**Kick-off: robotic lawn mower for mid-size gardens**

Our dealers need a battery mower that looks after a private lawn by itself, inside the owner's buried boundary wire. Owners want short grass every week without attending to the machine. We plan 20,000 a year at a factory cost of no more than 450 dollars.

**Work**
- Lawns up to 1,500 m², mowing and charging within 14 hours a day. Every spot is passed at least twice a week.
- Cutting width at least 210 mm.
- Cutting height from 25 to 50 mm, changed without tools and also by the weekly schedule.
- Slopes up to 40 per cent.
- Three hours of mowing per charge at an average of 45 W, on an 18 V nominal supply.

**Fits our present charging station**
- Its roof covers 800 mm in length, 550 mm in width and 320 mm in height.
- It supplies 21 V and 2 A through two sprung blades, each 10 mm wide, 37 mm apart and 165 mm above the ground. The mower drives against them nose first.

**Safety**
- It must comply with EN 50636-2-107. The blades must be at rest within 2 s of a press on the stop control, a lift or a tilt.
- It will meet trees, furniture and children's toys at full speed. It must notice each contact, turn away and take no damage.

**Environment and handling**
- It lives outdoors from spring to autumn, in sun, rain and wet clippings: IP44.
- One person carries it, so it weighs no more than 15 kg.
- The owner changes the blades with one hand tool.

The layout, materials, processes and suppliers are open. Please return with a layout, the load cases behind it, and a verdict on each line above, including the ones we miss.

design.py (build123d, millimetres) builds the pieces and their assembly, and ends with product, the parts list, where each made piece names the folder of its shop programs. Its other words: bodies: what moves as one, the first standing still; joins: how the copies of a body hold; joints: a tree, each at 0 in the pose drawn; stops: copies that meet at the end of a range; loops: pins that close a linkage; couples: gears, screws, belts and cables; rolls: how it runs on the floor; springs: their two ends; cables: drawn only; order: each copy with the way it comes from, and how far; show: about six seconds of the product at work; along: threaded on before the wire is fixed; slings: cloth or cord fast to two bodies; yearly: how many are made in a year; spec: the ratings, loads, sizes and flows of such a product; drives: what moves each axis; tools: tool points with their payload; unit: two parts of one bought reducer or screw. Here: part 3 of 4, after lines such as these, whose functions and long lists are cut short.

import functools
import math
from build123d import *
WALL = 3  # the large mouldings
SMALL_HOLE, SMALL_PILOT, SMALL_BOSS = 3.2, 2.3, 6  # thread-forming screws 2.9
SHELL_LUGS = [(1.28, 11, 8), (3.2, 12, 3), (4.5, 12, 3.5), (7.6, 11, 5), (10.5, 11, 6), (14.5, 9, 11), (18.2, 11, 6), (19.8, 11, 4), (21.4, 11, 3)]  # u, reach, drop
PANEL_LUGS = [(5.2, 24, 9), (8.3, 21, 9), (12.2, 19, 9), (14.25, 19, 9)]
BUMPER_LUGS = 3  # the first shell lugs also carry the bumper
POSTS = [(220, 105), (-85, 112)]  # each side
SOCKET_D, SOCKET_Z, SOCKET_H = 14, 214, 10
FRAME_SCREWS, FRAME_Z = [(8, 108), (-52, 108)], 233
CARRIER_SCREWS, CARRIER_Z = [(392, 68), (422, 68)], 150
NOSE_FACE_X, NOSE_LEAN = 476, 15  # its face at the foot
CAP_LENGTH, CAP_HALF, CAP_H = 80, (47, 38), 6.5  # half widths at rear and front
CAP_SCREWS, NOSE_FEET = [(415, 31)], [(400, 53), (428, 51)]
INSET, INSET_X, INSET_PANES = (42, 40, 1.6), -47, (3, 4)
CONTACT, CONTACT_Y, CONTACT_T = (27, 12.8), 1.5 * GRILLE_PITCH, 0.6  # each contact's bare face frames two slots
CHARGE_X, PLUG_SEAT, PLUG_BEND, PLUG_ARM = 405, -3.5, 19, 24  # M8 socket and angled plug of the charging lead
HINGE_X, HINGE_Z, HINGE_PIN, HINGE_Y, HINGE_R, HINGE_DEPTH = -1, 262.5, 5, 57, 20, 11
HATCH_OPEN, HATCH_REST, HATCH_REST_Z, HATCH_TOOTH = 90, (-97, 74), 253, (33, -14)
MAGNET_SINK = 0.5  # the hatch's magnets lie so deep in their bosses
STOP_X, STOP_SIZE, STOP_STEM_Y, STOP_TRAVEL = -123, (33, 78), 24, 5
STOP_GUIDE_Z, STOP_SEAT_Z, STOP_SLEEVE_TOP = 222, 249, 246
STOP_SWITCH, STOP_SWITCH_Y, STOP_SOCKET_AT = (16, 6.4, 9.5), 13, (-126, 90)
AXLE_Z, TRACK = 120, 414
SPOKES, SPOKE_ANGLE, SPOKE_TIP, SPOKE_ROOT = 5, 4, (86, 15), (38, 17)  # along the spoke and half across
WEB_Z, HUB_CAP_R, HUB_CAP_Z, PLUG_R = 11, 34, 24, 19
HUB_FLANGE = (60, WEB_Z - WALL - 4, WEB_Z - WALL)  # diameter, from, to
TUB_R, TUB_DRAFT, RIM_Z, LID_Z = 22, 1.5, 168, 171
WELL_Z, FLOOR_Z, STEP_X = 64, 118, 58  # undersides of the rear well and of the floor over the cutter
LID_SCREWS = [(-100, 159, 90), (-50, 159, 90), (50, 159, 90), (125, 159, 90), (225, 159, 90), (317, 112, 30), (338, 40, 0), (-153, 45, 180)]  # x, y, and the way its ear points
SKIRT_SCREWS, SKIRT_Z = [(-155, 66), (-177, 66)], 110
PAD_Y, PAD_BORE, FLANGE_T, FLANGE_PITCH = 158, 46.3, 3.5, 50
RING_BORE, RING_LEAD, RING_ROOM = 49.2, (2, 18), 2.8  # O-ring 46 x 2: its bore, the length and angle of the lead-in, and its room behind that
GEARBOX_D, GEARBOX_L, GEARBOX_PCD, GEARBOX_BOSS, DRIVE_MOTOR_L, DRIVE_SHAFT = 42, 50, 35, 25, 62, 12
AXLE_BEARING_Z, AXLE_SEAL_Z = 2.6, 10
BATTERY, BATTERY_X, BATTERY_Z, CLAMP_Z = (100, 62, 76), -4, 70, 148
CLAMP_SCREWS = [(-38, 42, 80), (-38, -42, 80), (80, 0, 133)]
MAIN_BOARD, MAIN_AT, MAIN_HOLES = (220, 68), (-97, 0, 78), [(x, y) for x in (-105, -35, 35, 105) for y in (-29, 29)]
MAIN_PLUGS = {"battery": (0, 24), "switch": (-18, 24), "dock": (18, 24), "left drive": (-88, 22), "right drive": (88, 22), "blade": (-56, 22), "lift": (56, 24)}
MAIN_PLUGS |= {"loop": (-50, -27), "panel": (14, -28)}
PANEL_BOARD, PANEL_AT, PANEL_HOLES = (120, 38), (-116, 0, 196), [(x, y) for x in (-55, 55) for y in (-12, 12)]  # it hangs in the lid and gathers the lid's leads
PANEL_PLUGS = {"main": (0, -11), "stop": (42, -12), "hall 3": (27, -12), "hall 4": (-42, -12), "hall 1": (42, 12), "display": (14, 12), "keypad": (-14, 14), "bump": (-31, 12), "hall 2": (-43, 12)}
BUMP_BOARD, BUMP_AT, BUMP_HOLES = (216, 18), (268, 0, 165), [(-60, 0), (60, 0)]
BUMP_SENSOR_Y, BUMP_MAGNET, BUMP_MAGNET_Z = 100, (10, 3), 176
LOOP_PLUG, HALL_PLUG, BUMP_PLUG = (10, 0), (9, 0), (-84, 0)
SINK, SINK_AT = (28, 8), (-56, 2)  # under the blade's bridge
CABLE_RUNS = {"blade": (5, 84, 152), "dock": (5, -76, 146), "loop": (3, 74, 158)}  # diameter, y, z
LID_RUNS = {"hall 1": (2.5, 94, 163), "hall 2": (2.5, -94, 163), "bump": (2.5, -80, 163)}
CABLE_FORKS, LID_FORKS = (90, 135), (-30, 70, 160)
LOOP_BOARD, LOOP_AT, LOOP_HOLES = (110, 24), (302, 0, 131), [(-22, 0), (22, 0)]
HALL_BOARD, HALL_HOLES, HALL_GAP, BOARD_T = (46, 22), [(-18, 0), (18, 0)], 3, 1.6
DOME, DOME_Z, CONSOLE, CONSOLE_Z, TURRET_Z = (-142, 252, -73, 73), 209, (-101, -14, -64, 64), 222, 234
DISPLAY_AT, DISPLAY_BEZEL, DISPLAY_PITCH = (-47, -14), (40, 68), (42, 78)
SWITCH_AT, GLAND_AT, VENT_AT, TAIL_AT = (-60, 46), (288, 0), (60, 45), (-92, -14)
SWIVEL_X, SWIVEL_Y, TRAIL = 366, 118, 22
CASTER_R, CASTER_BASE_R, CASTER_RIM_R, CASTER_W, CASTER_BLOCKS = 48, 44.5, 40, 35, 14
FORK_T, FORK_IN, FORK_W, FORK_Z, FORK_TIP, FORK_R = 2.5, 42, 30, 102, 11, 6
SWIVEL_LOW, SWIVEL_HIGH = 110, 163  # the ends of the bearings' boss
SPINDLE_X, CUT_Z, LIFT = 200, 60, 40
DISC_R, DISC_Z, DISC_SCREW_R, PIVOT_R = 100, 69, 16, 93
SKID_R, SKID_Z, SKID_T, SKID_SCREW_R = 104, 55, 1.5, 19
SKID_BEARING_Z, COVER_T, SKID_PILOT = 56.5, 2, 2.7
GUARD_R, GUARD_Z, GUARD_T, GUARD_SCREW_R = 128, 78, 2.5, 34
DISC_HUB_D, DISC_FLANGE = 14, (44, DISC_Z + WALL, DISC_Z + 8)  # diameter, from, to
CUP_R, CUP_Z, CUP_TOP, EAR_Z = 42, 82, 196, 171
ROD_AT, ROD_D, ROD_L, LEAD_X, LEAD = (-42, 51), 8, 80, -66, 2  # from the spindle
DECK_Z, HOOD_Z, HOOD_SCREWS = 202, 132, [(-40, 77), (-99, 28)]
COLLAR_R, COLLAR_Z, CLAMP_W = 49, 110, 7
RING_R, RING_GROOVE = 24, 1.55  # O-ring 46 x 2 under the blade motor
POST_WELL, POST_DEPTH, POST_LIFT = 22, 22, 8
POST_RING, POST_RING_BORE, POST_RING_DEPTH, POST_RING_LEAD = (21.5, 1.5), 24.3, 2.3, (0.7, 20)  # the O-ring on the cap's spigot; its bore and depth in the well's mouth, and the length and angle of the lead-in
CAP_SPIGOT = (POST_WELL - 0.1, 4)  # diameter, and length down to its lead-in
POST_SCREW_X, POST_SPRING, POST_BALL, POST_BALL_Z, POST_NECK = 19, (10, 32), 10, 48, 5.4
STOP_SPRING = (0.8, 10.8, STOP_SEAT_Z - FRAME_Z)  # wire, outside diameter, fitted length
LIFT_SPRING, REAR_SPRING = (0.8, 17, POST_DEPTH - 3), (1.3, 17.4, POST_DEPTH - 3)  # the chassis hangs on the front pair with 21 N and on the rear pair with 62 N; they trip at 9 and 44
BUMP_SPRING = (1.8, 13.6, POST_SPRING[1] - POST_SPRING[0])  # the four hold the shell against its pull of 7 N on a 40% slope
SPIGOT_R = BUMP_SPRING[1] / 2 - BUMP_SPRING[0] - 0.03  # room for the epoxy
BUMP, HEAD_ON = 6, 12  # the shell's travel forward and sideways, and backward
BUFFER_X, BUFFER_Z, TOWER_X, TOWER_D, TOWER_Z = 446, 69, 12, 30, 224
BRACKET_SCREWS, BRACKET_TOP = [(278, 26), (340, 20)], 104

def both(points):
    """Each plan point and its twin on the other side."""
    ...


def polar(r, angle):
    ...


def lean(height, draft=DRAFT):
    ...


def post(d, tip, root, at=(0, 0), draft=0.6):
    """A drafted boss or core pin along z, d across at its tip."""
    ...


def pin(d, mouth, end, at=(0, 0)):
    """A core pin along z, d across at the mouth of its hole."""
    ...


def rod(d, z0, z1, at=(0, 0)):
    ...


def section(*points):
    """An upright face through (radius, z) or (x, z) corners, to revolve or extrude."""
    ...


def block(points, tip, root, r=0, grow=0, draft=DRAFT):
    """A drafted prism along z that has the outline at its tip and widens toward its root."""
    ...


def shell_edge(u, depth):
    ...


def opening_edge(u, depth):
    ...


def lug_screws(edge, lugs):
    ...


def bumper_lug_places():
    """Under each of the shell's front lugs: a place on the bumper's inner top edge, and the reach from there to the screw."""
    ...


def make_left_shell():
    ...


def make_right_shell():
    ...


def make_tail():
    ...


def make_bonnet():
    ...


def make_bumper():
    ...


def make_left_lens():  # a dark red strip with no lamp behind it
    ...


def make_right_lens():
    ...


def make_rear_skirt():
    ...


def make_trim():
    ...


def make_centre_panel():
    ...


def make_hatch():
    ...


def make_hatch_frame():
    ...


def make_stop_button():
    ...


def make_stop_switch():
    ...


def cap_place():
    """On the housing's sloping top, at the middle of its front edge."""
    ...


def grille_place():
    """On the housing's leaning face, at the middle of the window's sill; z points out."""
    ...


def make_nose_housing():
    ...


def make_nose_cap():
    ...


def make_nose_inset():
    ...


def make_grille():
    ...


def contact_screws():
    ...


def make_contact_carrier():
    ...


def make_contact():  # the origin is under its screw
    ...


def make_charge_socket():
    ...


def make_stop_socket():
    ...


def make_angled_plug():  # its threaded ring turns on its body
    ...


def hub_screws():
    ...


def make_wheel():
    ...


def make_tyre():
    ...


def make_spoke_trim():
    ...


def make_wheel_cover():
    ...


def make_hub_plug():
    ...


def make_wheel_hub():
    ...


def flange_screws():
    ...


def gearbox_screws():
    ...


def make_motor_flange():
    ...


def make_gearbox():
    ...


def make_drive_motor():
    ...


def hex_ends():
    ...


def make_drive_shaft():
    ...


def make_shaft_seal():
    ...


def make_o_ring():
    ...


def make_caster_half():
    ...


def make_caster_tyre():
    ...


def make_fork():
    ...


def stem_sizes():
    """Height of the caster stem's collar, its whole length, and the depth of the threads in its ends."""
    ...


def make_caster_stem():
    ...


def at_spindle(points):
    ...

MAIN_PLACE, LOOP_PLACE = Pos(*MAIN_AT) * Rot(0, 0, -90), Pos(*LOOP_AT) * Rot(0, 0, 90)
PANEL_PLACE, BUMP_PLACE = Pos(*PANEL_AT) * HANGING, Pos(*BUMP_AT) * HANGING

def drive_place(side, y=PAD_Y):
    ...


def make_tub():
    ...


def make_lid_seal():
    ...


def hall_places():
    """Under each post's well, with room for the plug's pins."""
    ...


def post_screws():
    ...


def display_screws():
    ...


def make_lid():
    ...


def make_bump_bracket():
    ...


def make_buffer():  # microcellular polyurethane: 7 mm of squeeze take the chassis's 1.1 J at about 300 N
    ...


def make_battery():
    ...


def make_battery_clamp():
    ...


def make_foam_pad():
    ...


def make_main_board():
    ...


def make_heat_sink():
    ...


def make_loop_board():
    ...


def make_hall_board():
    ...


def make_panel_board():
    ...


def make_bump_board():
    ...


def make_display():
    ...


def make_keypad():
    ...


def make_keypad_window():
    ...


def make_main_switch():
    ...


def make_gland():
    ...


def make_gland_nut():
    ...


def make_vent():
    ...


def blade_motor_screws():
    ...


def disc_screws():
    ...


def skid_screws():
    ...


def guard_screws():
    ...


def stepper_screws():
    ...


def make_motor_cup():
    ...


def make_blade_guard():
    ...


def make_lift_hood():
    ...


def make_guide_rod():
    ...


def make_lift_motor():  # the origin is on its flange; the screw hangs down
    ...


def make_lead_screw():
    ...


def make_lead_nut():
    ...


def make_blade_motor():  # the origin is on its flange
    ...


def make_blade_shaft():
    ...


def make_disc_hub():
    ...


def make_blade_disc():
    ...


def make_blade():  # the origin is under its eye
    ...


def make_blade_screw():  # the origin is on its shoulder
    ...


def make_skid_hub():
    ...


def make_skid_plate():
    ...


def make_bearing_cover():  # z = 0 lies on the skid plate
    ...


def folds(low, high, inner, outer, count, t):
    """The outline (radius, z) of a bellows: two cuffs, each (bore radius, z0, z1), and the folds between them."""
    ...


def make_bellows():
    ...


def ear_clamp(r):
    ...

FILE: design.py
def make_upper_clamp():
    return ear_clamp(COLLAR_R + 2)


def make_lower_clamp():
    return ear_clamp(CUP_R + 2)


# ---------------------------------------------------------------- shell posts


def make_plunger():
    floor, (seat, _) = -POST_DEPTH, POST_SPRING
    with BuildPart() as plunger:
        outside = [(10.5, floor), (10.4, floor + 3), (7.1, floor + 3), (7, -POST_LIFT), (6.1, -POST_LIFT), (5.9, seat), (SPIGOT_R, seat), (SPIGOT_R, seat + 6), (4.2, seat + 7)]
        revolve(section((0, floor + 3), (3.05, floor + 3), (3.05, floor), *outside, (3.3, seat + 7), (2.95, floor + 5), (0, floor + 5)), Axis.Z)
    return plunger.part


def make_post_cap():
    (d, length), (lead, angle) = CAP_SPIGOT, RING_LEAD
    spigot = post(d, -length, 1) + post(d - 2 * lean(lead, angle), -length - lead, -length, draft=angle)
    with BuildPart() as cap:
        add(block([(-POST_SCREW_X - 5, -5), (-8, -15), (8, -15), (POST_SCREW_X + 5, -5), (POST_SCREW_X + 5, 5), (8, 15), (-8, 15), (-POST_SCREW_X - 5, 5)], WALL, 0, 5))
        add([post(17, 9, 1), spigot - post(18, 1, -length - lead)])
        add([pin(12.6, -1, 10), *(rod(SMALL_HOLE, 0, WALL, (x, 0)) for x in (POST_SCREW_X, -POST_SCREW_X))], mode=Mode.SUBTRACT)
    return cap.part


def make_post_seal():
    bore, cord = POST_RING
    with BuildPart() as seal:
        Torus((bore + cord) / 2, cord / 2)
    return seal.part


def make_post_head():
    _, seat = POST_SPRING
    with BuildPart() as head:
        revolve(section((0, seat - 7), (4.2, seat - 7), (SPIGOT_R, seat - 6), (SPIGOT_R, seat), (8, seat), (8, seat + 3), (POST_NECK / 2 + 1.5, seat + 3), (POST_NECK / 2 + 0.3, seat + 5), (POST_NECK / 2, POST_BALL_Z), (0, POST_BALL_Z)), Axis.Z)
        with Locations((0, 0, POST_BALL_Z)):
            Sphere(POST_BALL / 2)
        add([pin(4, seat - 8, seat + 1), pin(2.2, seat, POST_BALL_Z + POST_BALL)], mode=Mode.SUBTRACT)
    return head.part


def make_post_socket():
    foot, r = SOCKET_Z - LID_Z, SOCKET_D / 2
    barbs = [corner for z in (3, 6) for corner in ((r + 0.35, foot + z), (r + 0.65, foot + z + 0.2))]
    with BuildPart() as socket:
        revolve(section((6.6, foot - 1.5), (r + 2, foot - 1.5), (r + 2, foot), (r + 0.4, foot), *barbs, (r + 0.3, foot + SOCKET_H), (r - 0.3, foot + SOCKET_H + 1), (2.5, foot + SOCKET_H + 1), (2.5, POST_BALL_Z), (3.9, POST_BALL_Z - 2.7)), Axis.Z)  # squeezed by 5% in its tube, by 9% at the barbs
        with Locations((0, 0, POST_BALL_Z)):
            Sphere(POST_BALL / 2, mode=Mode.SUBTRACT)
    return socket.part


def make_post_boot():
    _, seat = POST_SPRING
    with BuildPart() as boot:
        revolve(section(*folds((8.05, WALL, 9), (7.55, seat, seat + 3), 8.5, 14.5, 4, 0.8)), Axis.Z)
    return boot.part


def coil(wire, outside, length):
    return ring(outside - 2 * wire, outside, length)


def make_lift_spring():
    return coil(*LIFT_SPRING)


def make_rear_spring():
    return coil(*REAR_SPRING)


def make_bump_spring():
    return coil(*BUMP_SPRING)


def make_stop_spring():
    return coil(*STOP_SPRING)


# ---------------------------------------------------------------- standard parts


def ring(bore, outside, height):
    with BuildPart() as part:
        with BuildSketch():
            Circle(outside / 2)
            Circle(bore / 2, mode=Mode.SUBTRACT)
        extrude(amount=height)
    return part.part


def screw(d, length, head_d, head_h, top=0.6, point=0.1):
    """A screw with a rounded head and a six-sided recess; top is the flat's share of the head, point the tip's length in diameters."""
    with BuildPart() as part:
        revolve(section((0, -length), (d / 2 - min(point, 0.4) * d, -length), (d / 2, point * d - length), (d / 2, 0), (head_d / 2, 0), (head_d / 2, head_h * (top - 0.3)), (top * head_d / 2, head_h), (0, head_h)), Axis.Z)
        with BuildSketch(Plane.XY.offset(head_h)):
            RegularPolygon(0.3 * d, 6, major_radius=False)
        extrude(amount=-0.6 * head_h, mode=Mode.SUBTRACT)
    return part.part


def tapping(d, length):
    return screw(d, length, round(1.9 * d, 1), round(0.83 * d, 1), 0.65, 0.8)


def nut(d, flats, height):
    with BuildPart() as part:
        with BuildSketch():
            RegularPolygon(flats / 2, 6, major_radius=False)
            Circle(d / 2, mode=Mode.SUBTRACT)
        extrude(amount=height)
    return part.part


def make_axle_bolt():
    with BuildPart() as bolt:
        add([nut(1, 13, 5.3), rod(8, -60, 5.3)])
    return bolt.part


def make_axle_nut():
    with BuildPart() as lock_nut:
        add([nut(8, 13, 6.8), rod(12, 6.8, 9.2) - rod(8, 6.8, 9.2)])
    return lock_nut.part


def magnet(d, height):
    with BuildPart() as disc:
        add(rod(d, 0, height))
    return disc.part


def make_skid_screw():  # the origin is in the face of its countersunk head
    with BuildPart() as part:
        revolve(section((0, -12), (0.3, -12), (1.5, -9.6), (1.5, -1.5), (3, 0), (0, 0)), Axis.Z)
        with BuildSketch():
            RegularPolygon(0.9, 6, major_radius=False)
        extrude(amount=-1.3, mode=Mode.SUBTRACT)
    return part.part


def make_insert():
    with BuildPart() as insert:
        add(rod(5, -6, 0) - rod(4, -6, 0))
    return insert.part


# ---------------------------------------------------------------- assembly

SIDES, FLIP = (1, -1), Rot(180, 0, 0)
CUTTER = Pos(SPINDLE_X, 0, 0)
CHARGE_PLACE = Pos(CHARGE_X, 0, CARRIER_Z - WALL) * Rot(0, 180, 0)  # the plug is undone from below before the shell comes off
STOP_PLACE = Pos(*STOP_SOCKET_AT, LID_Z)  # this one when the shell has been raised a hand's breadth


def upward(points, z=None, under=0):
    """Places for screws that go in from below."""
    return [Pos(p[0], p[1], (p[2] if z is None else z) - under) * FLIP for p in points]


def downward(points, z=None, over=0):
    return [Pos(p[0], p[1], (p[2] if z is None else z) + over) for p in points]


def wheel_place(side):
    return drive_place(side, TRACK / 2) * Rot(0, 0, SPOKE_ANGLE)


def swivel_place(side):
    return Pos(SWIVEL_X, side * SWIVEL_Y, 0)


def caster_place(side):
    """In the middle of a caster wheel; z runs along its axle."""
    return swivel_place(side) * Pos(-TRAIL, 0, CASTER_R) * Rot(90, 0, 0)


def bumper_screws():
    return both([tuple((place * Pos(reach, 0)).position) for place, reach in bumper_lug_places()])


if __name__ == "__main__":
    drives, wheels = [drive_place(s) for s in SIDES], [wheel_place(s) for s in SIDES]
    swivels, casters = [swivel_place(s) for s in SIDES], [caster_place(s) for s in SIDES]
    caster_sides = [place * turn for place in casters for turn in (Pos(), FLIP)]
    swivel_seats = [place * Pos(0, 0, z) for place in swivels for z in (SWIVEL_LOW, SWIVEL_HIGH - 8)]
    posts, stems = downward(both(POSTS), LID_Z), both([(STOP_X, STOP_STEM_Y)])
    pivots = [CUTTER * Rot(0, 0, a) * Pos(PIVOT_R, 0, CUT_Z + 0.5) for a in range(0, 360, 120)]
    screw_13, small_screw = tapping(4.2, 13), tapping(2.9, 9.5)
    button_m4, button_m6, pan_m3 = screw(4, 8, 7.6, 2.2), screw(6, 12, 10.5, 3.3), screw(3, 6, 5.6, 2.4)
    outer_608, inner_608, washer_m4 = ring(12.6, 22, 7), ring(8, 12.5, 7), ring(4.3, 12, 1)
    wide_washer, small_magnet, socket_nut, angled_plug = ring(4.3, 25, 1.25), magnet(6, 3), nut(10, 12, 2.5), make_angled_plug()
    flange, gearbox, drive_motor, drive_shaft = make_motor_flange(), make_gearbox(), make_drive_motor(), make_drive_shaft()
    wheel, tyre, spoke_trim, wheel_cover, wheel_hub = make_wheel(), make_tyre(), make_spoke_trim(), make_wheel_cover(), make_wheel_hub()
    caster_half, caster_tyre, fork, stem = make_caster_half(), make_caster_tyre(), make_fork(), make_caster_stem()
    plunger, post_cap, post_head, post_socket, post_boot = make_plunger(), make_post_cap(), make_post_head(), make_post_socket(), make_post_boot()
    assembly = Compound(children=[
        Location() * make_tub(),  # Tub-1
        Location() * make_lid_seal(),  # Lid seal-1
        Location() * make_lid(),  # Lid-1
        *[p * screw_13 for p in downward(both(LID_SCREWS), LID_Z)],  # Lid screw
        Location() * make_rear_skirt(),  # Rear skirt-1
        *[p * screw_13 for p in upward(both(SKIRT_SCREWS), SKIRT_Z, WALL)],  # Skirt screw
        Location() * make_bump_bracket(),  # Bump bracket-1
        *[p * screw_13 for p in upward(both(BRACKET_SCREWS), FLOOR_Z, WALL)],  # Bracket screw
        *[p * make_buffer() for p in downward([(BUFFER_X, 0, BUFFER_Z), (TOWER_X, 0, TOWER_Z)])],  # Buffer
        Pos(BUFFER_X, 0, BUFFER_Z) * FLIP * wide_washer,  # Buffer washer-1
        Pos(BUFFER_X, 0, BUFFER_Z - 1.25) * FLIP * screw_13,  # Buffer screw-1
        Pos(BATTERY_X, 0, BATTERY_Z) * make_battery(),  # Battery-1
        Pos(BATTERY_X, 0, BATTERY_Z + BATTERY[2]) * make_foam_pad(),  # Foam pad-1
        Location() * make_battery_clamp(),  # Battery clamp-1
        *[p * screw_13 for p in downward(CLAMP_SCREWS, over=WALL)],  # Clamp screw
        MAIN_PLACE * make_main_board(),  # Main board-1
        MAIN_PLACE * Pos(*SINK_AT, -0.1) * FLIP * make_heat_sink(),  # Heat sink-1
        *[MAIN_PLACE * p * small_screw for p in downward(MAIN_HOLES, BOARD_T)],  # Main board screw
        LOOP_PLACE * make_loop_board(),  # Loop board-1
        *[LOOP_PLACE * p * small_screw for p in downward(LOOP_HOLES, BOARD_T)],  # Loop board screw
        *[p * make_hall_board() for p in hall_places()],  # Hall board
        *[place * p * small_screw for place in hall_places() for p in downward(HALL_HOLES, BOARD_T)],  # Hall board screw
        PANEL_PLACE * make_panel_board(),  # Panel board-1
        *[PANEL_PLACE * p * small_screw for p in downward(PANEL_HOLES, BOARD_T)],  # Panel board screw
        BUMP_PLACE * make_bump_board(),  # Bump board-1
        *[BUMP_PLACE * p * small_screw for p in downward(BUMP_HOLES, BOARD_T)],  # Bump board screw
        Pos(*DISPLAY_AT, CONSOLE_Z - 12) * make_display(),  # Display-1
        *[p * small_screw for p in upward(display_screws(), CONSOLE_Z - 12, BOARD_T)],  # Display screw
        Pos(*DISPLAY_AT, CONSOLE_Z) * make_keypad(),  # Keypad-1
        Pos(*DISPLAY_AT, CONSOLE_Z) * make_keypad_window(),  # Keypad window-1
        Pos(*SWITCH_AT, CONSOLE_Z) * make_main_switch(),  # Main switch-1

        Pos(*GLAND_AT, LID_Z) * make_gland(),  # Gland-1
        Pos(*GLAND_AT, RIM_Z) * FLIP * make_gland_nut(),  # Gland nut-1
        Pos(*VENT_AT, DOME_Z) * make_vent(),  # Vent-1
        *[p * flange for p in drives],  # Motor flange
        *[place * p * screw_13 for place in drives for p in downward(flange_screws(), FLANGE_T)],  # Flange screw
        *[p * Pos(0, 0, -RING_LEAD[0] - RING_ROOM / 2) * make_o_ring() for p in drives],  # O-ring
        *[p * gearbox for p in drives],  # Gearbox
        *[p * drive_motor for p in drives],  # Drive motor
        *[p * Rot(0, 0, SPOKE_ANGLE) * drive_shaft for p in drives],  # Drive shaft
        *[place * p * ring(4.5, 7, 1) for place in drives for p in downward(gearbox_screws(), FLANGE_T)],  # Screw seal
        *[place * p * screw(4, 10, 7, 4, 0.9) for place in drives for p in downward(gearbox_screws(), FLANGE_T, 1)],  # Gearbox screw
        *[p * Pos(0, 0, AXLE_BEARING_Z) * ring(15, 21, 5) for p in drives],  # Axle outer ring
        *[p * Pos(0, 0, AXLE_BEARING_Z) * ring(12, 14.9, 5) for p in drives],  # Axle inner ring
        *[p * Pos(0, 0, AXLE_SEAL_Z) * make_shaft_seal() for p in drives],  # Shaft seal
        *[p * wheel_hub for p in wheels],  # Wheel hub
        *[p * wheel for p in wheels],  # Wheel
        *[p * Rot(0, 0, -SPOKE_ANGLE) * tyre for p in wheels],  # Tyre
        *[p * spoke_trim for p in wheels],  # Spoke trim
        *[p * wheel_cover for p in wheels],  # Wheel cover
        *[place * p * tapping(4.2, 16) for place in wheels for p in upward(hub_screws(), HUB_FLANGE[1])],  # Hub screw
        *[p * Pos(0, 0, WEB_Z) * ring(6.4, 18, 1.6) for p in wheels],  # Wheel washer
        *[p * Pos(0, 0, WEB_Z + 1.6) * button_m6 for p in wheels],  # Wheel screw
        *[p * make_hub_plug() for p in wheels],  # Hub plug
        *[p * ring(15.2, 26, 8) for p in swivel_seats],  # Swivel outer ring
        *[p * ring(10, 15.1, 8) for p in swivel_seats],  # Swivel inner ring
        *[p * Pos(0, 0, SWIVEL_LOW + 8) * ring(10.4, 14, SWIVEL_HIGH - SWIVEL_LOW - 16) for p in swivels],  # Stem spacer
        *[p * Pos(0, 0, FORK_Z + FORK_T) * stem for p in swivels],  # Caster stem
        *[p * Pos(0, 0, SWIVEL_HIGH) * ring(5.3, 15, 1) for p in swivels],  # Stem washer
        *[p * Pos(0, 0, SWIVEL_HIGH + 1) * screw(5, 10, 9.5, 2.75) for p in swivels],  # Stem screw
        *[p * fork for p in swivels],  # Fork
        *[p * Pos(0, 0, FORK_Z) * FLIP * button_m6 for p in swivels],  # Fork screw
        *[p * caster_half for p in caster_sides],  # Caster half
        *[p * caster_tyre for p in casters],  # Caster tyre
        *[p * Pos(0, 0, CASTER_W / 2 - 7) * outer_608 for p in caster_sides],  # Caster outer ring
        *[p * Pos(0, 0, CASTER_W / 2 - 7) * inner_608 for p in caster_sides],  # Caster inner ring
        *[p * Pos(0, 0, 7 - CASTER_W / 2) * ring(8.2, 12, CASTER_W - 14) for p in casters],  # Axle sleeve
        *[p * Pos(0, 0, CASTER_W / 2) * ring(8.2, 12, (FORK_IN - CASTER_W) / 2) for p in caster_sides],  # Axle spacer
        *[p * Pos(0, 0, FORK_IN / 2 + FORK_T) * make_axle_bolt() for p in casters],  # Axle bolt
        *[p * FLIP * Pos(0, 0, FORK_IN / 2 + FORK_T) * make_axle_nut() for p in casters],  # Axle nut
        *[CUTTER * p * make_guide_rod() for p in downward(both([ROD_AT]), DECK_Z - ROD_L)],  # Guide rod
        CUTTER * make_lift_hood(),  # Lift hood-1
        *[CUTTER * p * screw_13 for p in downward(both(HOOD_SCREWS), HOOD_Z, WALL)],  # Hood screw
        CUTTER * Pos(LEAD_X, 0, DECK_Z + WALL) * make_lift_motor(),  # Lift motor-1
        CUTTER * Pos(LEAD_X, 0, DECK_Z + WALL) * make_lead_screw(),  # Lead screw-1
        *[CUTTER * p * pan_m3 for p in upward(stepper_screws(), DECK_Z)],  # Lift motor screw
        CUTTER * Pos(LEAD_X, 0, CUP_TOP) * make_lead_nut(),  # Lead nut-1
        *[CUTTER * p * pan_m3 for p in upward(both([(LEAD_X, 8)]), CUP_TOP, WALL)],  # Nut screw
        CUTTER * make_motor_cup(),  # Motor cup-1
        *[CUTTER * Pos(*p, z) * ring(8.06, 12, 8) for z in (EAR_Z, CUP_TOP - 8) for p in both([ROD_AT])],  # Guide bush
        CUTTER * make_bellows(),  # Bellows-1
        CUTTER * Pos(0, 0, FLOOR_Z - CLAMP_W) * make_upper_clamp(),  # Upper clamp-1
        CUTTER * Pos(0, 0, CUP_Z + 0.6) * make_lower_clamp(),  # Lower clamp-1
        CUTTER * Pos(0, 0, CUP_Z + WALL - RING_GROOVE / 2) * make_o_ring(),  # Motor seal-1
        CUTTER * Pos(0, 0, CUP_Z + WALL) * make_blade_motor(),  # Blade motor-1
        *[CUTTER * p * button_m4 for p in upward(blade_motor_screws(), CUP_Z)],  # Blade motor screw
        CUTTER * make_blade_guard(),  # Blade guard-1
        *[CUTTER * p * screw_13 for p in upward(guard_screws(), GUARD_Z)],  # Guard screw
        CUTTER * make_blade_shaft(),  # Blade shaft-1
        CUTTER * make_disc_hub(),  # Disc hub-1
        CUTTER * make_blade_disc(),  # Blade disc-1
        *[CUTTER * p * button_m4 for p in upward(disc_screws(), DISC_Z)],  # Disc screw
        *[p * FLIP * make_insert() for p in pivots],  # Insert
        *[p * Pos(0, 0, -0.8) * make_blade() for p in pivots],  # Blade
        *[p * FLIP * make_blade_screw() for p in pivots],  # Blade screw
        CUTTER * make_skid_hub(),  # Skid hub-1
        CUTTER * Pos(0, 0, SKID_BEARING_Z) * outer_608,  # Skid outer ring-1
        CUTTER * Pos(0, 0, SKID_BEARING_Z) * inner_608,  # Skid inner ring-1
        CUTTER * Pos(0, 0, SKID_BEARING_Z - 1) * washer_m4,  # Spindle washer-1
        CUTTER * Pos(0, 0, SKID_BEARING_Z - 1) * FLIP * button_m4,  # Spindle screw-1
        CUTTER * Pos(0, 0, SKID_Z - SKID_T) * make_skid_plate(),  # Skid plate-1
        CUTTER * Pos(0, 0, SKID_Z - SKID_T) * FLIP * make_bearing_cover(),  # Bearing cover-1
        *[CUTTER * p * make_skid_screw() for p in upward(skid_screws(), SKID_Z - SKID_T, COVER_T)],  # Skid screw
        *[p * plunger for p in posts],  # Plunger
        *[p * Pos(0, 0, -POST_DEPTH) * small_magnet for p in posts],  # Post magnet
        *[p * Pos(0, 0, 3 - POST_DEPTH) * make_lift_spring() for p in posts[:2]],  # Lift spring
        *[p * Pos(0, 0, 3 - POST_DEPTH) * make_rear_spring() for p in posts[2:]],  # Rear spring
        *[p * post_cap for p in posts],  # Post cap
        *[p * Pos(0, 0, -(POST_RING_LEAD[0] + POST_RING_DEPTH) / 2) * make_post_seal() for p in posts],  # Post seal
        *[p * small_screw for p in downward(post_screws(), LID_Z, WALL)],  # Post screw
        *[p * Pos(0, 0, POST_SPRING[0]) * make_bump_spring() for p in posts],  # Bump spring
        *[p * post_head for p in posts],  # Post head
        *[p * post_boot for p in posts],  # Post boot
        *[p * post_socket for p in posts],  # Post socket
        Location() * make_bonnet(),  # Bonnet-1
        *[p * magnet(*BUMP_MAGNET) for p in downward(both([(BUMP_AT[0], BUMP_SENSOR_Y)]), BUMP_MAGNET_Z)],  # Bump magnet
        Location() * make_left_shell(),  # Left shell-1
        Location() * make_right_shell(),  # Right shell-1
        Location() * make_tail(),  # Tail-1
        *[p * screw_13 for p in upward(both(lug_screws(shell_edge, SHELL_LUGS[BUMPER_LUGS:])), under=WALL)],  # Shell screw
        Location() * make_bumper(),  # Bumper-1
        *[p * tapping(4.2, 45) for p in upward(bumper_screws(), under=WALL)],  # Bumper screw
        Location() * make_left_lens(),  # Left lens-1
        Location() * make_right_lens(),  # Right lens-1
        Location() * make_trim(),  # Trim-1
        Location() * make_centre_panel(),  # Centre panel-1
        *[p * screw_13 for p in upward(both(lug_screws(opening_edge, PANEL_LUGS)), under=WALL)],  # Panel screw
        Location() * make_hatch_frame(),  # Hatch frame-1
        *[p * screw_13 for p in upward(both(FRAME_SCREWS), FRAME_Z, WALL)],  # Frame screw
        *[p * small_magnet for p in upward(both([HATCH_REST]), HATCH_REST_Z, MAGNET_SINK)],  # Frame magnet
        Location() * make_hatch(),  # Hatch-1
        *[p * small_magnet for p in downward(both([HATCH_REST]), HATCH_REST_Z, MAGNET_SINK)],  # Hatch magnet
        Location() * make_stop_button(),  # Stop button-1
        *[p * make_stop_switch() for p in downward(both([(STOP_X, STOP_SWITCH_Y)]), FRAME_Z)],  # Stop switch
        *[p * make_stop_spring() for p in downward(stems, FRAME_Z)],  # Stop spring
        *[p * wide_washer for p in upward(stems, STOP_GUIDE_Z)],  # Stop washer
        *[p * screw_13 for p in upward(stems, STOP_GUIDE_Z, 1.25)],  # Stop screw
        STOP_PLACE * make_stop_socket(),  # Stop socket-1
        STOP_PLACE * Pos(0, 0, PLUG_SEAT) * angled_plug,  # Stop plug-1
        Location() * make_nose_housing(),  # Nose housing-1
        grille_place() * make_grille(),  # Grille-1
        Location() * make_nose_cap(),  # Nose cap-1
        cap_place() * Pos(INSET_X, 0, CAP_H) * make_nose_inset(),  # Nose inset-1
        Location() * make_contact_carrier(),  # Contact carrier-1
        *[p * screw_13 for p in upward(both(CARRIER_SCREWS + CAP_SCREWS), CARRIER_Z, WALL)],  # Carrier screw
        *[p * make_contact() for p in downward(contact_screws())],  # Contact
        *[p * small_screw for p in downward(contact_screws(), over=CONTACT_T)],  # Contact screw
        CHARGE_PLACE * make_charge_socket(),  # Charge socket-1
        *[p * Pos(0, 0, -WALL) * FLIP * socket_nut for p in (CHARGE_PLACE, STOP_PLACE)],  # Socket nut
        CHARGE_PLACE * Pos(0, 0, PLUG_SEAT) * angled_plug,  # Charge plug-1
    ])


# ---------------------------------------------------------------- product


def copies(name, count, first=1):
    return [f"{name}-{k}" for k in range(first, first + count)]


def share(k, **counts):
    """The copies that belong to the k-th of several like units, given how many of each piece one unit has."""
    return [c for name, n in counts.items() for c in copies(name.replace("_", " ").replace("O ring", "O-ring"), n, k * n + 1)]


def made(name, material, finish, **words):
    return {name: {"folder": name.lower().replace(" ", "_"), "material": material, "finish": finish, **words}}


def bought(what, *names, **words):
    return {name: {"bought": what, **words} for name in names}


def thread(d, pitch, points, z0, z1, male=False):
    return [{"male": male, "d": d, "pitch": pitch, "from": [*p, z0], "to": [*p, z1]} for p in points]


def joint(name, kind, on, moves, at, axis, **words):
    return {"name": name, "type": kind, "on": on, "moves": moves, "at": list(at), "axis": list(axis), **words}


def put(names, way, travel, **words):
    return {"put": names.split(", ") if isinstance(names, str) else names, "from": list(way), "travel": travel, **words}


def group(name, first, *following):
    return {"group": name, "steps": [{"put": first.split(", ") if isinstance(first, str) else first}, *following]}


def cable(d, finish, *corners):
    """A lead through corners, each on the chassis unless it names its body, and bent round each at over three diameters."""
    bodies, at = [p[3] if len(p) > 3 else "chassis" for p in corners], [Vector(*p[:3]) for p in corners]
    runs = [(b - a).normalized() for a, b in zip(at, at[1:])]
    points = [(bodies[0], at[0], runs[0])]
    for body, p, a, b in zip(bodies[1:], at[1:], runs, runs[1:]):
        reach = lean(max(3.15 * d, 7), a.get_angle(b) / 2)
        points += [(body, p - a * reach, a), (body, p + b * reach, b)]
    points.append((bodies[-1], at[-1], runs[-1]))
    return {"d": d, "finish": finish, "through": [[body, [round(v, 1) for v in p], [round(v, 3) for v in way]] for body, p, way in points]}


def from_plug(place, at, z):
    """A lead's first two corners: its plug on a board, and the level to which it runs straight."""
    x, y, top = (place * Pos(*at, BOARD_T + 8)).position
    return [(x, y, top), (x, y, z)]


def from_main(name, z):
    return from_plug(MAIN_PLACE, MAIN_PLUGS[name], z)


def forked(name, finish, start, end, *corners):
    """A lead from the main board that runs forward through its forks, then on through corners."""
    d, y, z = CABLE_RUNS[name]
    return cable(d, finish, *from_main(name, z), (start, y, z), (end, y, z), *corners)


def from_panel(name, z):
    return from_plug(PANEL_PLACE, PANEL_PLUGS[name], z)


def under_lid(name, end, *corners):
    """A lead from the panel board that runs forward through the lid's forks, then on through corners."""
    d, y, z = LID_RUNS[name]
    return cable(d, SIGNAL, *from_panel(name, z), (LID_FORKS[0] - 22, y, z), (end, y, z), *corners)


def stop_lead(side):
    """From the plug on the lid through a slack loop to a stop switch."""
    (x, y), z = STOP_SOCKET_AT, LID_Z + PLUG_SEAT + PLUG_BEND
    y, end = y - 1.2 * side, (STOP_X - STOP_SWITCH[0] / 2, side * STOP_SWITCH_Y, FRAME_Z - STOP_SWITCH[2] + 1.2)
    return cable(2, WIRE, (x + PLUG_ARM, y, z), (-20, y, z), (-20, y, 204), *((*p, "shell") for p in ((side * 1.2 - 151, y - 6, 204), (side * 1.2 - 151, *end[1:]), end)))


def to_hall(k, z):
    return from_plug(hall_places()[k - 1], HALL_PLUG, z)[::-1]


GREEN, COPPER, OLIVE, DARK, BLACK = "#2d5e1e plastic", "#c98a4b paint", "#3a382e plastic", "#35363a plastic", "#1b1b1d plastic"
GEARMOTOR = "brushless planetary gearbox motor 42 mm, 18 V, 100:1, 40 rpm, 5 N m, with Hall sensors"
SPINDLE_MOTOR = "brushless motor 57 mm, 18 V 60 W, 2800 rpm, 0.6 ohm, with Hall sensors and sealed bearings"
STEPPER_UNIT = "lead screw stepper motor 17 x 23, Tr8 x 2, 65 long, 1 A"
CHARGE_SOCKET = "circular connector M8 A, 3 pins, panel, front mount, 60 V, 3 A"
STOP_SOCKET = "circular connector M8 A, 4 pins, panel, front mount, 30 V, 3 A"
SEALED_6000, SEALED_608, BEARING_STEEL = "sealed ball bearing 6000-2RS", "sealed ball bearing 608-2RS", {"material": "bearing steel 100Cr6", "finish": "steel"}
OUTDOORS = {"finish": "stainless steel"}  # A2-70, for the machine screws outside the seal
UP, DOWN, AHEAD, LEFT, RIGHT = (0, 0, 1), (0, 0, -1), (1, 0, 0), (0, 1, 0), (0, -1, 0)
HANDS = [(0, "left", 1), (1, "right", -1)]
WIRE, SIGNAL, PATCH = "black rubber", "grey rubber", " with locking patch"
SHELL_SCREWS = 2 * (len(SHELL_LUGS) - BUMPER_LUGS)
POST_KNEE = LID_Z + sum(POST_SPRING) / 2  # where the posts bend in a bump
POST_RANGE = [round(math.degrees(math.asin(shift / (LID_Z + POST_BALL_Z - POST_KNEE))), 1) for shift in (-HEAD_ON, BUMP)]
POST_LIFTERS = copies("Lift spring", 2) + copies("Rear spring", 2)
SOCKET_Y = PAD_Y - GEARBOX_L - DRIVE_MOTOR_L + 5  # of the wheel motors' plugs
PLUG_Z = CARRIER_Z - WALL - PLUG_SEAT - PLUG_BEND

PIECES = {
    **made("Tub", "PP-GF30", BLACK), **made("Lid", "PC-ABS", BLACK), **made("Rear skirt", "PP", DARK), **made("Battery clamp", "PP-GF30", BLACK),
    **made("Main board", "FR4", "green"), **made("Loop board", "FR4", "green"), **made("Hall board", "FR4", "green"),
    **made("Panel board", "FR4", "green"), **made("Bump board", "FR4", "green"),
    **made("Bump bracket", "PP-GF30", BLACK), **made("Buffer", "foam", "#d9c88f rubber"), **made("Blade guard", "PP-GF30", BLACK),
    **made("Motor flange", "PA6-GF30", BLACK), **made("Wheel hub", "sintered steel", "zinc steel"), **made("Wheel", "PP-GF30", "#26251f plastic"),
    **made("Tyre", "TPE", "black rubber"), **made("Spoke trim", "ASA", COPPER), **made("Wheel cover", "ASA", OLIVE), **made("Hub plug", "TPE", OLIVE),
    **made("Caster stem", "stainless steel 303", "stainless steel", threads=thread(6, 1, [(0, 0)], 0, stem_sizes()[2]) + thread(5, 0.8, [(0, 0)], stem_sizes()[1], stem_sizes()[1] - stem_sizes()[2])),
    **made("Fork", "steel DC01", "black paint"), **made("Caster half", "PP-GF30", BLACK), **made("Caster tyre", "TPE", "black rubber"),
    **made("Lift hood", "PP-GF30", BLACK), **made("Motor cup", "PP-GF30", BLACK), **made("Bellows", "rubber EPDM", "black rubber"),
    **made("Disc hub", "sintered steel", "zinc steel", threads=thread(4, 0.7, disc_screws(), *DISC_FLANGE[1:])), **made("Blade disc", "PA6-GF30", BLACK),
    **made("Blade", "stainless steel 420", "stainless steel"), **made("Skid hub", "PA6-GF30", BLACK), **made("Skid plate", "aluminium 5052-H32", "aluminium"), **made("Bearing cover", "PA6-GF30", BLACK),
    **made("Plunger", "PA6", "white plastic"), **made("Post cap", "acetal (POM)", BLACK), **made("Post head", "PA6", "white plastic"),
    **made("Post boot", "rubber EPDM", "black rubber"), **made("Post socket", "rubber EPDM", "black rubber"),
    **made("Lift spring", "stainless steel 304", "stainless steel"), **made("Rear spring", "stainless steel 304", "stainless steel"), **made("Stop spring", "stainless steel 304", "stainless steel"),
    **made("Bonnet", "ASA", GREEN), **made("Left shell", "ASA", GREEN), **made("Right shell", "ASA", GREEN), **made("Tail", "ASA", GREEN),
    **made("Centre panel", "ASA", GREEN), **made("Bumper", "PP", DARK),
    **made("Left lens", "PC", "#4a0c08 plastic"), **made("Right lens", "PC", "#4a0c08 plastic"), **made("Trim", "ASA", COPPER), **made("Hatch", "PC-ABS", COPPER),
    **made("Hatch frame", "PC-ABS", BLACK), **made("Stop button", "ASA", "#c0281e plastic"),
    **made("Nose housing", "PC-ABS", DARK), **made("Grille", "PC-ABS", BLACK), **made("Nose cap", "ASA", COPPER), **made("Nose inset", "PC", "#6f8f94 plastic"),
    **made("Contact carrier", "PC-ABS", BLACK), **made("Contact", "phosphor bronze", "nickel"),
    **bought("TAPPING 4.2x13", "Lid screw", "Skirt screw", "Clamp screw", "Flange screw", "Hood screw", "Shell screw", "Panel screw", "Frame screw", "Stop screw", "Carrier screw"),
    **bought("TAPPING 4.2x13", "Bracket screw", "Buffer screw", "Guard screw"),
    **bought("TAPPING 2.9x9.5", "Main board screw", "Loop board screw", "Hall board screw", "Panel board screw", "Bump board screw", "Display screw", "Post screw", "Contact screw"),
    **bought("TAPPING 4.2x16", "Hub screw"), **bought("TAPPING 4.2x45", "Bumper screw"), **bought("WOOD 3x12", "Skid screw"),
    **bought("ISO4762 M4x10" + PATCH, "Gearbox screw", **OUTDOORS), **bought("ISO7380 M4x8" + PATCH, "Blade motor screw", "Disc screw", "Spindle screw", **OUTDOORS),
    **bought("ISO7380 M5x10" + PATCH, "Stem screw", **OUTDOORS), **bought("ISO7380 M6x12" + PATCH, "Wheel screw", "Fork screw", **OUTDOORS), **bought("ISO7045 M3x6" + PATCH, "Lift motor screw", "Nut screw"),
    **bought("ISO4017 M8x60", "Axle bolt", **OUTDOORS), **bought("ISO7040 M8", "Axle nut", **OUTDOORS), **bought("INSERT M4x6", "Insert"),
    **bought("shoulder screw 5 x 1, M4, stainless" + PATCH, "Blade screw", material="stainless steel 304", finish="stainless steel", grams=1.8, threads=thread(4, 0.7, [(0, 0)], 0, -5.5, True)),
    **bought("large washer ISO7093 M4, 12 x 1", "Spindle washer", material="stainless steel 304", finish="stainless steel", grams=0.8),
    **bought("mudguard washer 4.3 x 25 x 1.25", "Stop washer", "Buffer washer", material="stainless steel 304", finish="stainless steel", grams=4.7),
    **bought("large washer ISO7093 M5, 15 x 1", "Stem washer", material="stainless steel 304", finish="stainless steel", grams=1.2),
    **bought("large washer ISO7093 M6, 18 x 1.6", "Wheel washer", material="stainless steel 304", finish="stainless steel", grams=2.8),
    **bought("round spacer M10 x 37, outside 14", "Stem spacer", material="aluminium", finish="aluminium", grams=7),
    **bought("round spacer M8 x 21, outside 12", "Axle sleeve", material="aluminium", finish="aluminium", grams=3.4),
    **bought("round spacer M8 x 3.5, outside 12", "Axle spacer", material="aluminium", finish="aluminium", grams=0.6),
    **bought("BEARING 6801", "Axle outer ring", "Axle inner ring"),
    **bought(SEALED_6000, "Swivel outer ring", grams=13, **BEARING_STEEL), **bought(SEALED_6000, "Swivel inner ring", grams=6, **BEARING_STEEL),
    **bought(SEALED_608, "Caster outer ring", "Skid outer ring", grams=8.2, **BEARING_STEEL), **bought(SEALED_608, "Caster inner ring", "Skid inner ring", grams=3.8, **BEARING_STEEL),
    **bought("sintered bronze bush 8 x 12 x 8", "Guide bush", material="sintered bronze", finish="bronze", grams=3.3), **bought("ISO2338 8x80", "Guide rod"),
    **bought("rotary shaft seal 12 x 22 x 7, type A, nbr", "Shaft seal", material="rubber", finish="black rubber", grams=4.1), **bought("ORING 46x2", "O-ring", "Motor seal"),
    **bought("ORING 21.5x1.5", "Post seal"),
    **bought("bonded seal M4, 4.5 x 7 x 1, stainless with nitrile lip", "Screw seal", material="stainless steel 304", finish="stainless steel", grams=0.1),
    **bought("sponge sealing cord 5, closed-cell silicone foam, joined to a ring", "Lid seal", material="foam", finish="grey rubber", grams=8),
    **bought("self-adhesive foam pad 80 x 28 x 3", "Foam pad", material="foam", finish="black rubber", grams=1),
    **bought("stepless ear clamp 102 x 7, stainless", "Upper clamp", material="stainless steel 304", finish="stainless steel", grams=11),
    **bought("stepless ear clamp 88 x 7, stainless", "Lower clamp", material="stainless steel 304", finish="stainless steel", grams=10),
    **bought("close-wound spring 13.6 x 22, wire 1.8, stainless", "Bump spring", material="stainless steel 304", finish="stainless steel", grams=9),
    **bought("MAGNET 6x3", "Post magnet", "Frame magnet", "Hatch magnet"), **bought("MAGNET 10x3", "Bump magnet"), **bought("GLAND M12", "Gland"),  # the magnets over sensors have their north pole down
    **bought("sealed snap-in plunger switch 16 x 6.4, 1-pole, normally open, long stroke, IP67, with lead", "Stop switch", material="PBT", finish=BLACK, grams=3),
    **bought("sealed rocker switch 21 x 15, cut-out 19.2 x 13, 1-pole, 10 A, IP65, with boot and panel gasket", "Main switch", material="PA66", finish=BLACK, grams=5),
    **bought("finned heat sink 28 x 28 x 8 with insulating adhesive pad", "Heat sink", material="aluminium", finish="black paint", grams=7),
    **bought(CHARGE_SOCKET, "Charge socket", material="brass", finish="nickel", grams=6, threads=thread(10, 0.75, [(0, 0)], 0, -12, True) + thread(8, 1, [(0, 0)], 3, -4)),
    **bought(STOP_SOCKET, "Stop socket", material="brass", finish="nickel", grams=6, threads=thread(10, 0.75, [(0, 0)], 0, -12, True) + thread(8, 1, [(0, 0)], 3, -4)),
    **bought("circular cable plug M8 A, 4 pins, angled, 30 V, 3 A", "Stop plug", material="PA66", finish=BLACK, grams=8, threads=thread(8, 1, [(0, 0)], 0, 6.5, True)),
    **bought("thin panel nut M10x0.75, hexagon 12, 2.5 thick, brass", "Socket nut", material="brass", finish="nickel", grams=1, threads=thread(10, 0.75, [(0, 0)], 0, 2.5)),
    **bought("circular cable plug M8 A, 3 pins, angled, 60 V, 3 A", "Charge plug", material="PA66", finish=BLACK, grams=8, threads=thread(8, 1, [(0, 0)], 0, 6.5, True)),
    **bought("thin panel nut M12x1.5, hexagon 15, 2.8 thick, brass", "Gland nut", material="brass", finish="nickel", grams=2.3, threads=thread(12, 1.5, [(0, 0)], 0, 2.8)),
    **bought("membrane vent 13 on a self-adhesive polyester ring", "Vent", material="polyester", finish="white plastic", grams=0.1),
    **bought("lithium-ion battery pack 5S3P, 18 V 10.5 Ah, with protection board and thermistor", "Battery", material="lithium-ion cells", finish="#2850a0 plastic", grams=825),
    **bought("graphic LCD module 128 x 64, 3.3 V, SPI", "Display", material="glass", finish="#9fb08a plastic", grams=32),
    **bought("membrane keypad, 5 keys, self-adhesive, with window", "Keypad", material="PET", finish=DARK, grams=6),
    **bought("membrane keypad, 5 keys, self-adhesive, with window", "Keypad window", material="PET", finish="clear", grams=2),
    **bought(GEARMOTOR, "Gearbox", material="steel", finish="steel", grams=370, threads=thread(4, 0.7, gearbox_screws(), 0, -9)),
    **bought(GEARMOTOR, "Drive motor", material="steel", finish="black paint", grams=340),
    **bought(GEARMOTOR, "Drive shaft", material="stainless steel 420", finish="stainless steel", grams=55, threads=thread(6, 1, [(0, 0)], hex_ends()[1], hex_ends()[1] - 15)),
    **bought(SPINDLE_MOTOR, "Blade motor", material="steel", finish="black paint", grams=520, threads=thread(4, 0.7, blade_motor_screws(), 0, 8)),
    **bought(SPINDLE_MOTOR, "Blade shaft", material="stainless steel 420", finish="stainless steel", grams=22, threads=thread(4, 0.7, [(0, 0)], SKID_BEARING_Z + 0.3, SKID_BEARING_Z + 12)),
    **bought(STEPPER_UNIT, "Lift motor", material="laminated steel", finish="black paint", grams=140, threads=thread(3, 0.5, [(x - LEAD_X, y) for x, y in stepper_screws()], 0, 4.5)),
    **bought(STEPPER_UNIT, "Lead screw", material="stainless steel 304", finish="stainless steel", grams=25),
    **bought(STEPPER_UNIT, "Lead nut", material="brass", finish="brass", grams=14, threads=thread(3, 0.5, both([(0, 8)]), 0, 3.5)),
}

BODIES = {
    "chassis": ["Tub-1"],
    **{f"{hand} wheel": share(k, Drive_shaft=1, Axle_inner_ring=1, Wheel_hub=1, Wheel=1, Tyre=1, Spoke_trim=1, Wheel_cover=1, Hub_screw=SPOKES, Wheel_washer=1, Wheel_screw=1, Hub_plug=1) for k, hand, _ in HANDS},
    **{f"{hand} fork": share(k, Fork=1, Fork_screw=1, Caster_stem=1, Swivel_inner_ring=2, Stem_spacer=1, Stem_washer=1, Stem_screw=1, Caster_inner_ring=2, Axle_sleeve=1, Axle_spacer=2, Axle_bolt=1, Axle_nut=1) for k, hand, _ in HANDS},
    **{f"{hand} caster": share(k, Caster_half=2, Caster_tyre=1, Caster_outer_ring=2) for k, hand, _ in HANDS},
    "lift screw": ["Lead screw-1"],
    "cutter": share(0, Motor_cup=1, Guide_bush=4, Lead_nut=1, Nut_screw=2, Motor_seal=1, Blade_motor=1, Blade_motor_screw=4, Lower_clamp=1, Blade_guard=1, Guard_screw=4),
    "disc": share(0, Blade_shaft=1, Disc_hub=1, Blade_disc=1, Disc_screw=4, Insert=3, Blade_screw=3, Skid_inner_ring=1, Spindle_washer=1, Spindle_screw=1),
    **{f"blade {k}": [f"Blade-{k}"] for k in (1, 2, 3)},
    "skid": share(0, Skid_hub=1, Skid_outer_ring=1, Skid_plate=1, Bearing_cover=1, Skid_screw=3),
    "plungers": share(0, Plunger=4, Post_magnet=4, Bump_spring=4),
    **{f"head {k}": [f"Post head-{k}"] for k in (1, 2, 3, 4)},
    "shell": share(0, Bonnet=1, Left_shell=1, Right_shell=1, Tail=1, Shell_screw=SHELL_SCREWS, Bumper=1, Bumper_screw=6, Left_lens=1, Right_lens=1, Trim=1, Centre_panel=1, Panel_screw=8, Hatch_frame=1, Frame_screw=4, Frame_magnet=2, Stop_spring=2, Stop_switch=2)
    + share(0, Nose_housing=1, Grille=1, Nose_cap=1, Nose_inset=1, Contact_carrier=1, Carrier_screw=6, Contact=2, Contact_screw=2, Charge_socket=1, Socket_nut=1, Charge_plug=1, Post_socket=4, Bump_magnet=2),
    "hatch": share(0, Hatch=1, Hatch_magnet=2),
    "stop button": share(0, Stop_button=1, Stop_washer=2, Stop_screw=2),
}

JOINS = [
    ["Foam pad-1", "Battery-1", "glue"], ["Keypad-1", "Lid-1", "glue"], ["Keypad window-1", "Lid-1", "glue"], ["Vent-1", "Lid-1", "glue"], ["Main switch-1", "Lid-1", "snap"], ["Heat sink-1", "Main board-1", "glue"],
    *([f"{a}-{k}", f"{b}-{k}", how] for k in (1, 2) for a, b, how in [
        ("Axle outer ring", "Motor flange", "press"), ("Shaft seal", "Motor flange", "press"), ("Axle inner ring", "Drive shaft", "press"),
        ("Tyre", "Wheel", "overmould"), ("Hub plug", "Wheel cover", "snap"),
    ]),
    *([f"Swivel outer ring-{k}", "Tub-1", "press"] for k in (1, 2, 3, 4)),
    *([f"Caster outer ring-{k}", f"Caster half-{k}", "press"] for k in (1, 2, 3, 4)),
    *([f"Caster half-{2 * k - 1}", f"Caster half-{2 * k}", "weld"] for k in (1, 2)),  # ultrasonic
    *([f"Caster tyre-{(k + 1) // 2}", f"Caster half-{k}", "press"] for k in (1, 2, 3, 4)),  # and trapped between the flanges
    *([f"Guide bush-{k}", "Motor cup-1", "press"] for k in (1, 2, 3, 4)),
    *([f"Insert-{k}", "Blade disc-1", "press"] for k in (1, 2, 3)),  # knurled and set with heat
    ["Bellows-1", "Tub-1", "press"],  # the ear clamps squeeze one cuff onto the tub and the other onto the cup
    ["Upper clamp-1", "Bellows-1", "crimp"], ["Lower clamp-1", "Bellows-1", "crimp"], ["Skid outer ring-1", "Skid hub-1", "press"],
    *([f"Post magnet-{k}", f"Plunger-{k}", "glue"] for k in (1, 2, 3, 4)),
    *([f"Bump spring-{k}", f"{end}-{k}", "glue"] for k in (1, 2, 3, 4) for end in ("Plunger", "Post head")),  # epoxy, keyed in the end coils
    *([f"Post socket-{k}", "Bonnet-1", "press"] for k in (1, 2, 3, 4)),
    *([f"{name} magnet-{k}", holder, "glue"] for k in (1, 2) for name, holder in (("Frame", "Hatch frame-1"), ("Hatch", "Hatch-1"), ("Bump", "Bonnet-1"))),
    *([f"Stop switch-{k}", "Hatch frame-1", "snap"] for k in (1, 2)), ["Buffer-1", "Bump bracket-1", "press"], ["Buffer-2", "Lid-1", "press"],
    ["Grille-1", "Nose housing-1", "glue"], ["Nose inset-1", "Nose cap-1", "glue"],
    ["Left lens-1", "Bonnet-1", "glue"], ["Right lens-1", "Bonnet-1", "glue"],
]

JOINTS = [
    *(joint(f"{hand} drive", "hinge", "chassis", f"{hand} wheel", (0, side * TRACK / 2, AXLE_Z), LEFT) for _, hand, side in HANDS),
    *(joint(f"{hand} swivel", "hinge", "chassis", f"{hand} fork", (SWIVEL_X, side * SWIVEL_Y, SWIVEL_LOW), UP) for _, hand, side in HANDS),
    *(joint(f"{hand} roll", "hinge", f"{hand} fork", f"{hand} caster", (SWIVEL_X - TRAIL, side * SWIVEL_Y, CASTER_R), LEFT) for _, hand, side in HANDS),
    joint("height", "slide", "chassis", "cutter", (SPINDLE_X + ROD_AT[0], 0, EAR_Z), UP, range=[-LIFT, 0]),
    joint("lift screw", "hinge", "chassis", "lift screw", (SPINDLE_X + LEAD_X, 0, DECK_Z), UP),
    joint("spindle", "hinge", "cutter", "disc", (SPINDLE_X, 0, DISC_Z), UP),
    *(joint(f"blade {k + 1}", "hinge", "disc", f"blade {k + 1}", (*at_spindle([polar(PIVOT_R, 120 * k)])[0], CUT_Z), UP) for k in range(3)),
    joint("skid", "hinge", "disc", "skid", (SPINDLE_X, 0, SKID_Z), UP),
    joint("shell lift", "slide", "chassis", "plungers", (*POSTS[0], LID_Z), UP, range=[0, POST_LIFT]),
    *(joint(f"post {k}", "hinge", "plungers", f"head {k}", (*p, POST_KNEE), LEFT, range=POST_RANGE, flexes=f"Bump spring-{k}") for k, p in enumerate(both(POSTS), 1)),  # the springs bend sideways as well
    joint("socket", "hinge", "head 1", "shell", (*POSTS[0], LID_Z + POST_BALL_Z), LEFT),  # a ball in a rubber socket like the other three
    joint("hatch", "hinge", "shell", "hatch", (HINGE_X, 0, HINGE_Z), LEFT, range=[0, HATCH_OPEN], holds_by="hand"),  # it falls shut when let go, and two pairs of magnets keep it shut
    joint("stop", "slide", "shell", "stop button", (STOP_X, STOP_STEM_Y, FRAME_Z), UP, range=[-STOP_TRAVEL, 0]),
]

SPRINGS = [
    *({"copy": copy, "from": ["chassis", [*p, LID_Z]], "to": ["plungers", [*p, LID_Z + 3 - POST_DEPTH]]} for copy, p in zip(POST_LIFTERS, both(POSTS))),
    *({"copy": f"Bump spring-{k}", "from": ["plungers", [*p, LID_Z + POST_SPRING[0]]], "to": [f"head {k}", [*p, LID_Z + POST_SPRING[1]]]} for k, p in enumerate(both(POSTS), 1)),
    *({"copy": f"Stop spring-{k}", "from": ["shell", [*p, FRAME_Z]], "to": ["stop button", [*p, STOP_SEAT_Z]]} for k, p in enumerate(both([(STOP_X, STOP_STEM_Y)]), 1)),
]


def drive_steps(k, side):
    out, back = (0, side, 0), (0, -side, 0)
    return [
        group(f"drive {k + 1}", share(k, Motor_flange=1), put(share(k, Axle_outer_ring=1, Axle_inner_ring=1), back, 20), put(share(k, O_ring=1), back, 10),
              put(share(k, Gearbox=1, Drive_motor=1, Drive_shaft=1), back, 75), put(share(k, Screw_seal=4), out, 20), put(share(k, Gearbox_screw=4), out, 30),
              put(share(k, Shaft_seal=1), out, 60)),  # last, over a fitting sleeve: until then a tube can back the bearing's inner ring while the shaft is pressed in
        put(f"@drive {k + 1}", out, 125), put(share(k, Flange_screw=4), out, 30),
    ]


def wheel_steps(k, side):
    out, back = (0, side, 0), (0, -side, 0)
    return [
        group(f"wheel {k + 1}", share(k, Wheel=1), {"put": share(k, Tyre=1), "in_place": "poured"},  # injected round the wheel in its own mould
              put(share(k, Wheel_hub=1), back, 40), put(share(k, Spoke_trim=1), out, 20), put(share(k, Wheel_cover=1), out, 20), put(share(k, Hub_screw=SPOKES), back, 45)),
        put(f"@wheel {k + 1}", out, 45), put(share(k, Wheel_washer=1), out, 20), put(share(k, Wheel_screw=1), out, 30), put(share(k, Hub_plug=1), out, 12),
    ]


def caster_steps(k):
    one, two, lower, upper = 2 * k, 2 * k + 1, dict(Swivel_outer_ring=1, Swivel_inner_ring=1), dict(Caster_outer_ring=1, Caster_inner_ring=1)
    return [
        put(share(one, **lower), DOWN, 15), put(share(k, Stem_spacer=1), UP, 55), put(share(two, **lower), UP, 15),
        group(f"caster wheel {k + 1}", share(one, Caster_half=1), put(share(k, Caster_tyre=1), LEFT, 25), put(share(two, Caster_half=1), LEFT, 25),
              put(share(one, **upper), RIGHT, 12), put(share(k, Axle_sleeve=1), LEFT, 35), put(share(two, **upper), LEFT, 12),
              put(share(one, Axle_spacer=1), RIGHT, 5), put(share(two, Axle_spacer=1), LEFT, 5)),
        group(f"caster {k + 1}", share(k, Fork=1), put(share(k, Caster_stem=1), UP, 10), put(share(k, Fork_screw=1), DOWN, 80),
              put(f"@caster wheel {k + 1}", DOWN, 70), put(share(k, Axle_bolt=1), RIGHT, 65), put(share(k, Axle_nut=1), LEFT, 20)),
        put(f"@caster {k + 1}", DOWN, 60), put(share(k, Stem_washer=1), UP, 10), put(share(k, Stem_screw=1), UP, 20),
    ]


ORDER = [
    {"put": ["Tub-1"]}, *caster_steps(0), *caster_steps(1), put(copies("Guide rod", 2), UP, 50),
    group("cutter", "Motor cup-1", put(copies("Guide bush", 2), DOWN, 95), put(copies("Guide bush", 2, 3), UP, 12), put("Lead nut-1", UP, 15), put(copies("Nut screw", 2), DOWN, 25),
          put("Motor seal-1", UP, 120), put("Blade motor-1, Blade shaft-1", UP, 150), put(copies("Blade motor screw", 4), DOWN, 20)),
    put("@cutter", UP, 160),
    group("lift", "Lift hood-1", put("Lift motor-1, Lead screw-1", UP, 70), put(copies("Lift motor screw", 4), DOWN, 80)),
    put("@lift", UP, 80),  # the lead screw is turned into its nut as the hood comes down
    put(copies("Hood screw", 4), UP, 80),
    put("Bellows-1", DOWN, 70), put("Upper clamp-1", DOWN, 70), put("Lower clamp-1", DOWN, 20),

    group("bracket", "Bump bracket-1", put("Buffer-1", DOWN, 25), put("Buffer washer-1", DOWN, 10), put("Buffer screw-1", DOWN, 20)),
    put("@bracket", DOWN, 60), put(copies("Bracket screw", 4), DOWN, 60), put("Blade guard-1", DOWN, 40), put(copies("Guard screw", 4), DOWN, 40),
    group("controller", "Main board-1", put("Heat sink-1", DOWN, 10)),
    put("@controller", UP, 105), put(copies("Main board screw", 8), UP, 100), put("Loop board-1", UP, 50), put(copies("Loop board screw", 2), UP, 50),
    put("Battery-1", UP, 110), put("Foam pad-1", UP, 30), put("Battery clamp-1", UP, 100), put(copies("Clamp screw", 3), UP, 100),
    *drive_steps(0, 1), *drive_steps(1, -1), put("Rear skirt-1", DOWN, 60), put(copies("Skirt screw", 4), DOWN, 60),
    *(group(f"post {k}", f"Plunger-{k}", put(f"Post magnet-{k}", DOWN, 6), put(POST_LIFTERS[k - 1], UP, 40), put(f"Post cap-{k}", UP, 25), put(f"Post seal-{k}", DOWN, 25),
            put(f"Bump spring-{k}", UP, 10), put(f"Post head-{k}", UP, 10), put(f"Post boot-{k}", UP, 50)) for k in (1, 2, 3, 4)),
    group("lid", "Lid-1", put("Display-1", DOWN, 60), put(copies("Display screw", 4), DOWN, 60), put("Keypad-1, Keypad window-1", UP, 10), put("Main switch-1", UP, 20),
          put(copies("Hall board", 4), DOWN, 50), put(copies("Hall board screw", 8), DOWN, 50), put("Gland-1", UP, 15), put("Gland nut-1", DOWN, 15), put("Vent-1", UP, 10),
          put("Panel board-1", DOWN, 60), put(copies("Panel board screw", 4), DOWN, 60), put("Bump board-1", DOWN, 30), put(copies("Bump board screw", 2), DOWN, 30),
          put("Stop socket-1", UP, 20), put("Socket nut-2", DOWN, 20), put("Buffer-2", UP, 25),
          *(put(f"@post {k}", UP, 30) for k in (1, 2, 3, 4)), put(copies("Post screw", 8), UP, 50)),
    put("Lid seal-1", UP, 50), put("@lid", UP, 90), put(copies("Lid screw", 2 * len(LID_SCREWS)), UP, 50), put("Stop plug-1", UP, 15), *wheel_steps(0, 1), *wheel_steps(1, -1),
    group("nose", "Nose housing-1", put("Grille-1", (-lean(1, NOSE_LEAN), 0, 1), 25)),
    group("cap", "Nose cap-1", put("Nose inset-1", UP, 10)),
    group("carrier", "Contact carrier-1", put("Charge socket-1", DOWN, 20), put("Socket nut-1", UP, 15)),
    group("frame", "Hatch frame-1", put(copies("Frame magnet", 2), UP, 6), put(copies("Stop switch", 2), UP, 15), put(copies("Stop spring", 2), UP, 20)),
    group("hatch", "Hatch-1", put(copies("Hatch magnet", 2), DOWN, 6)),
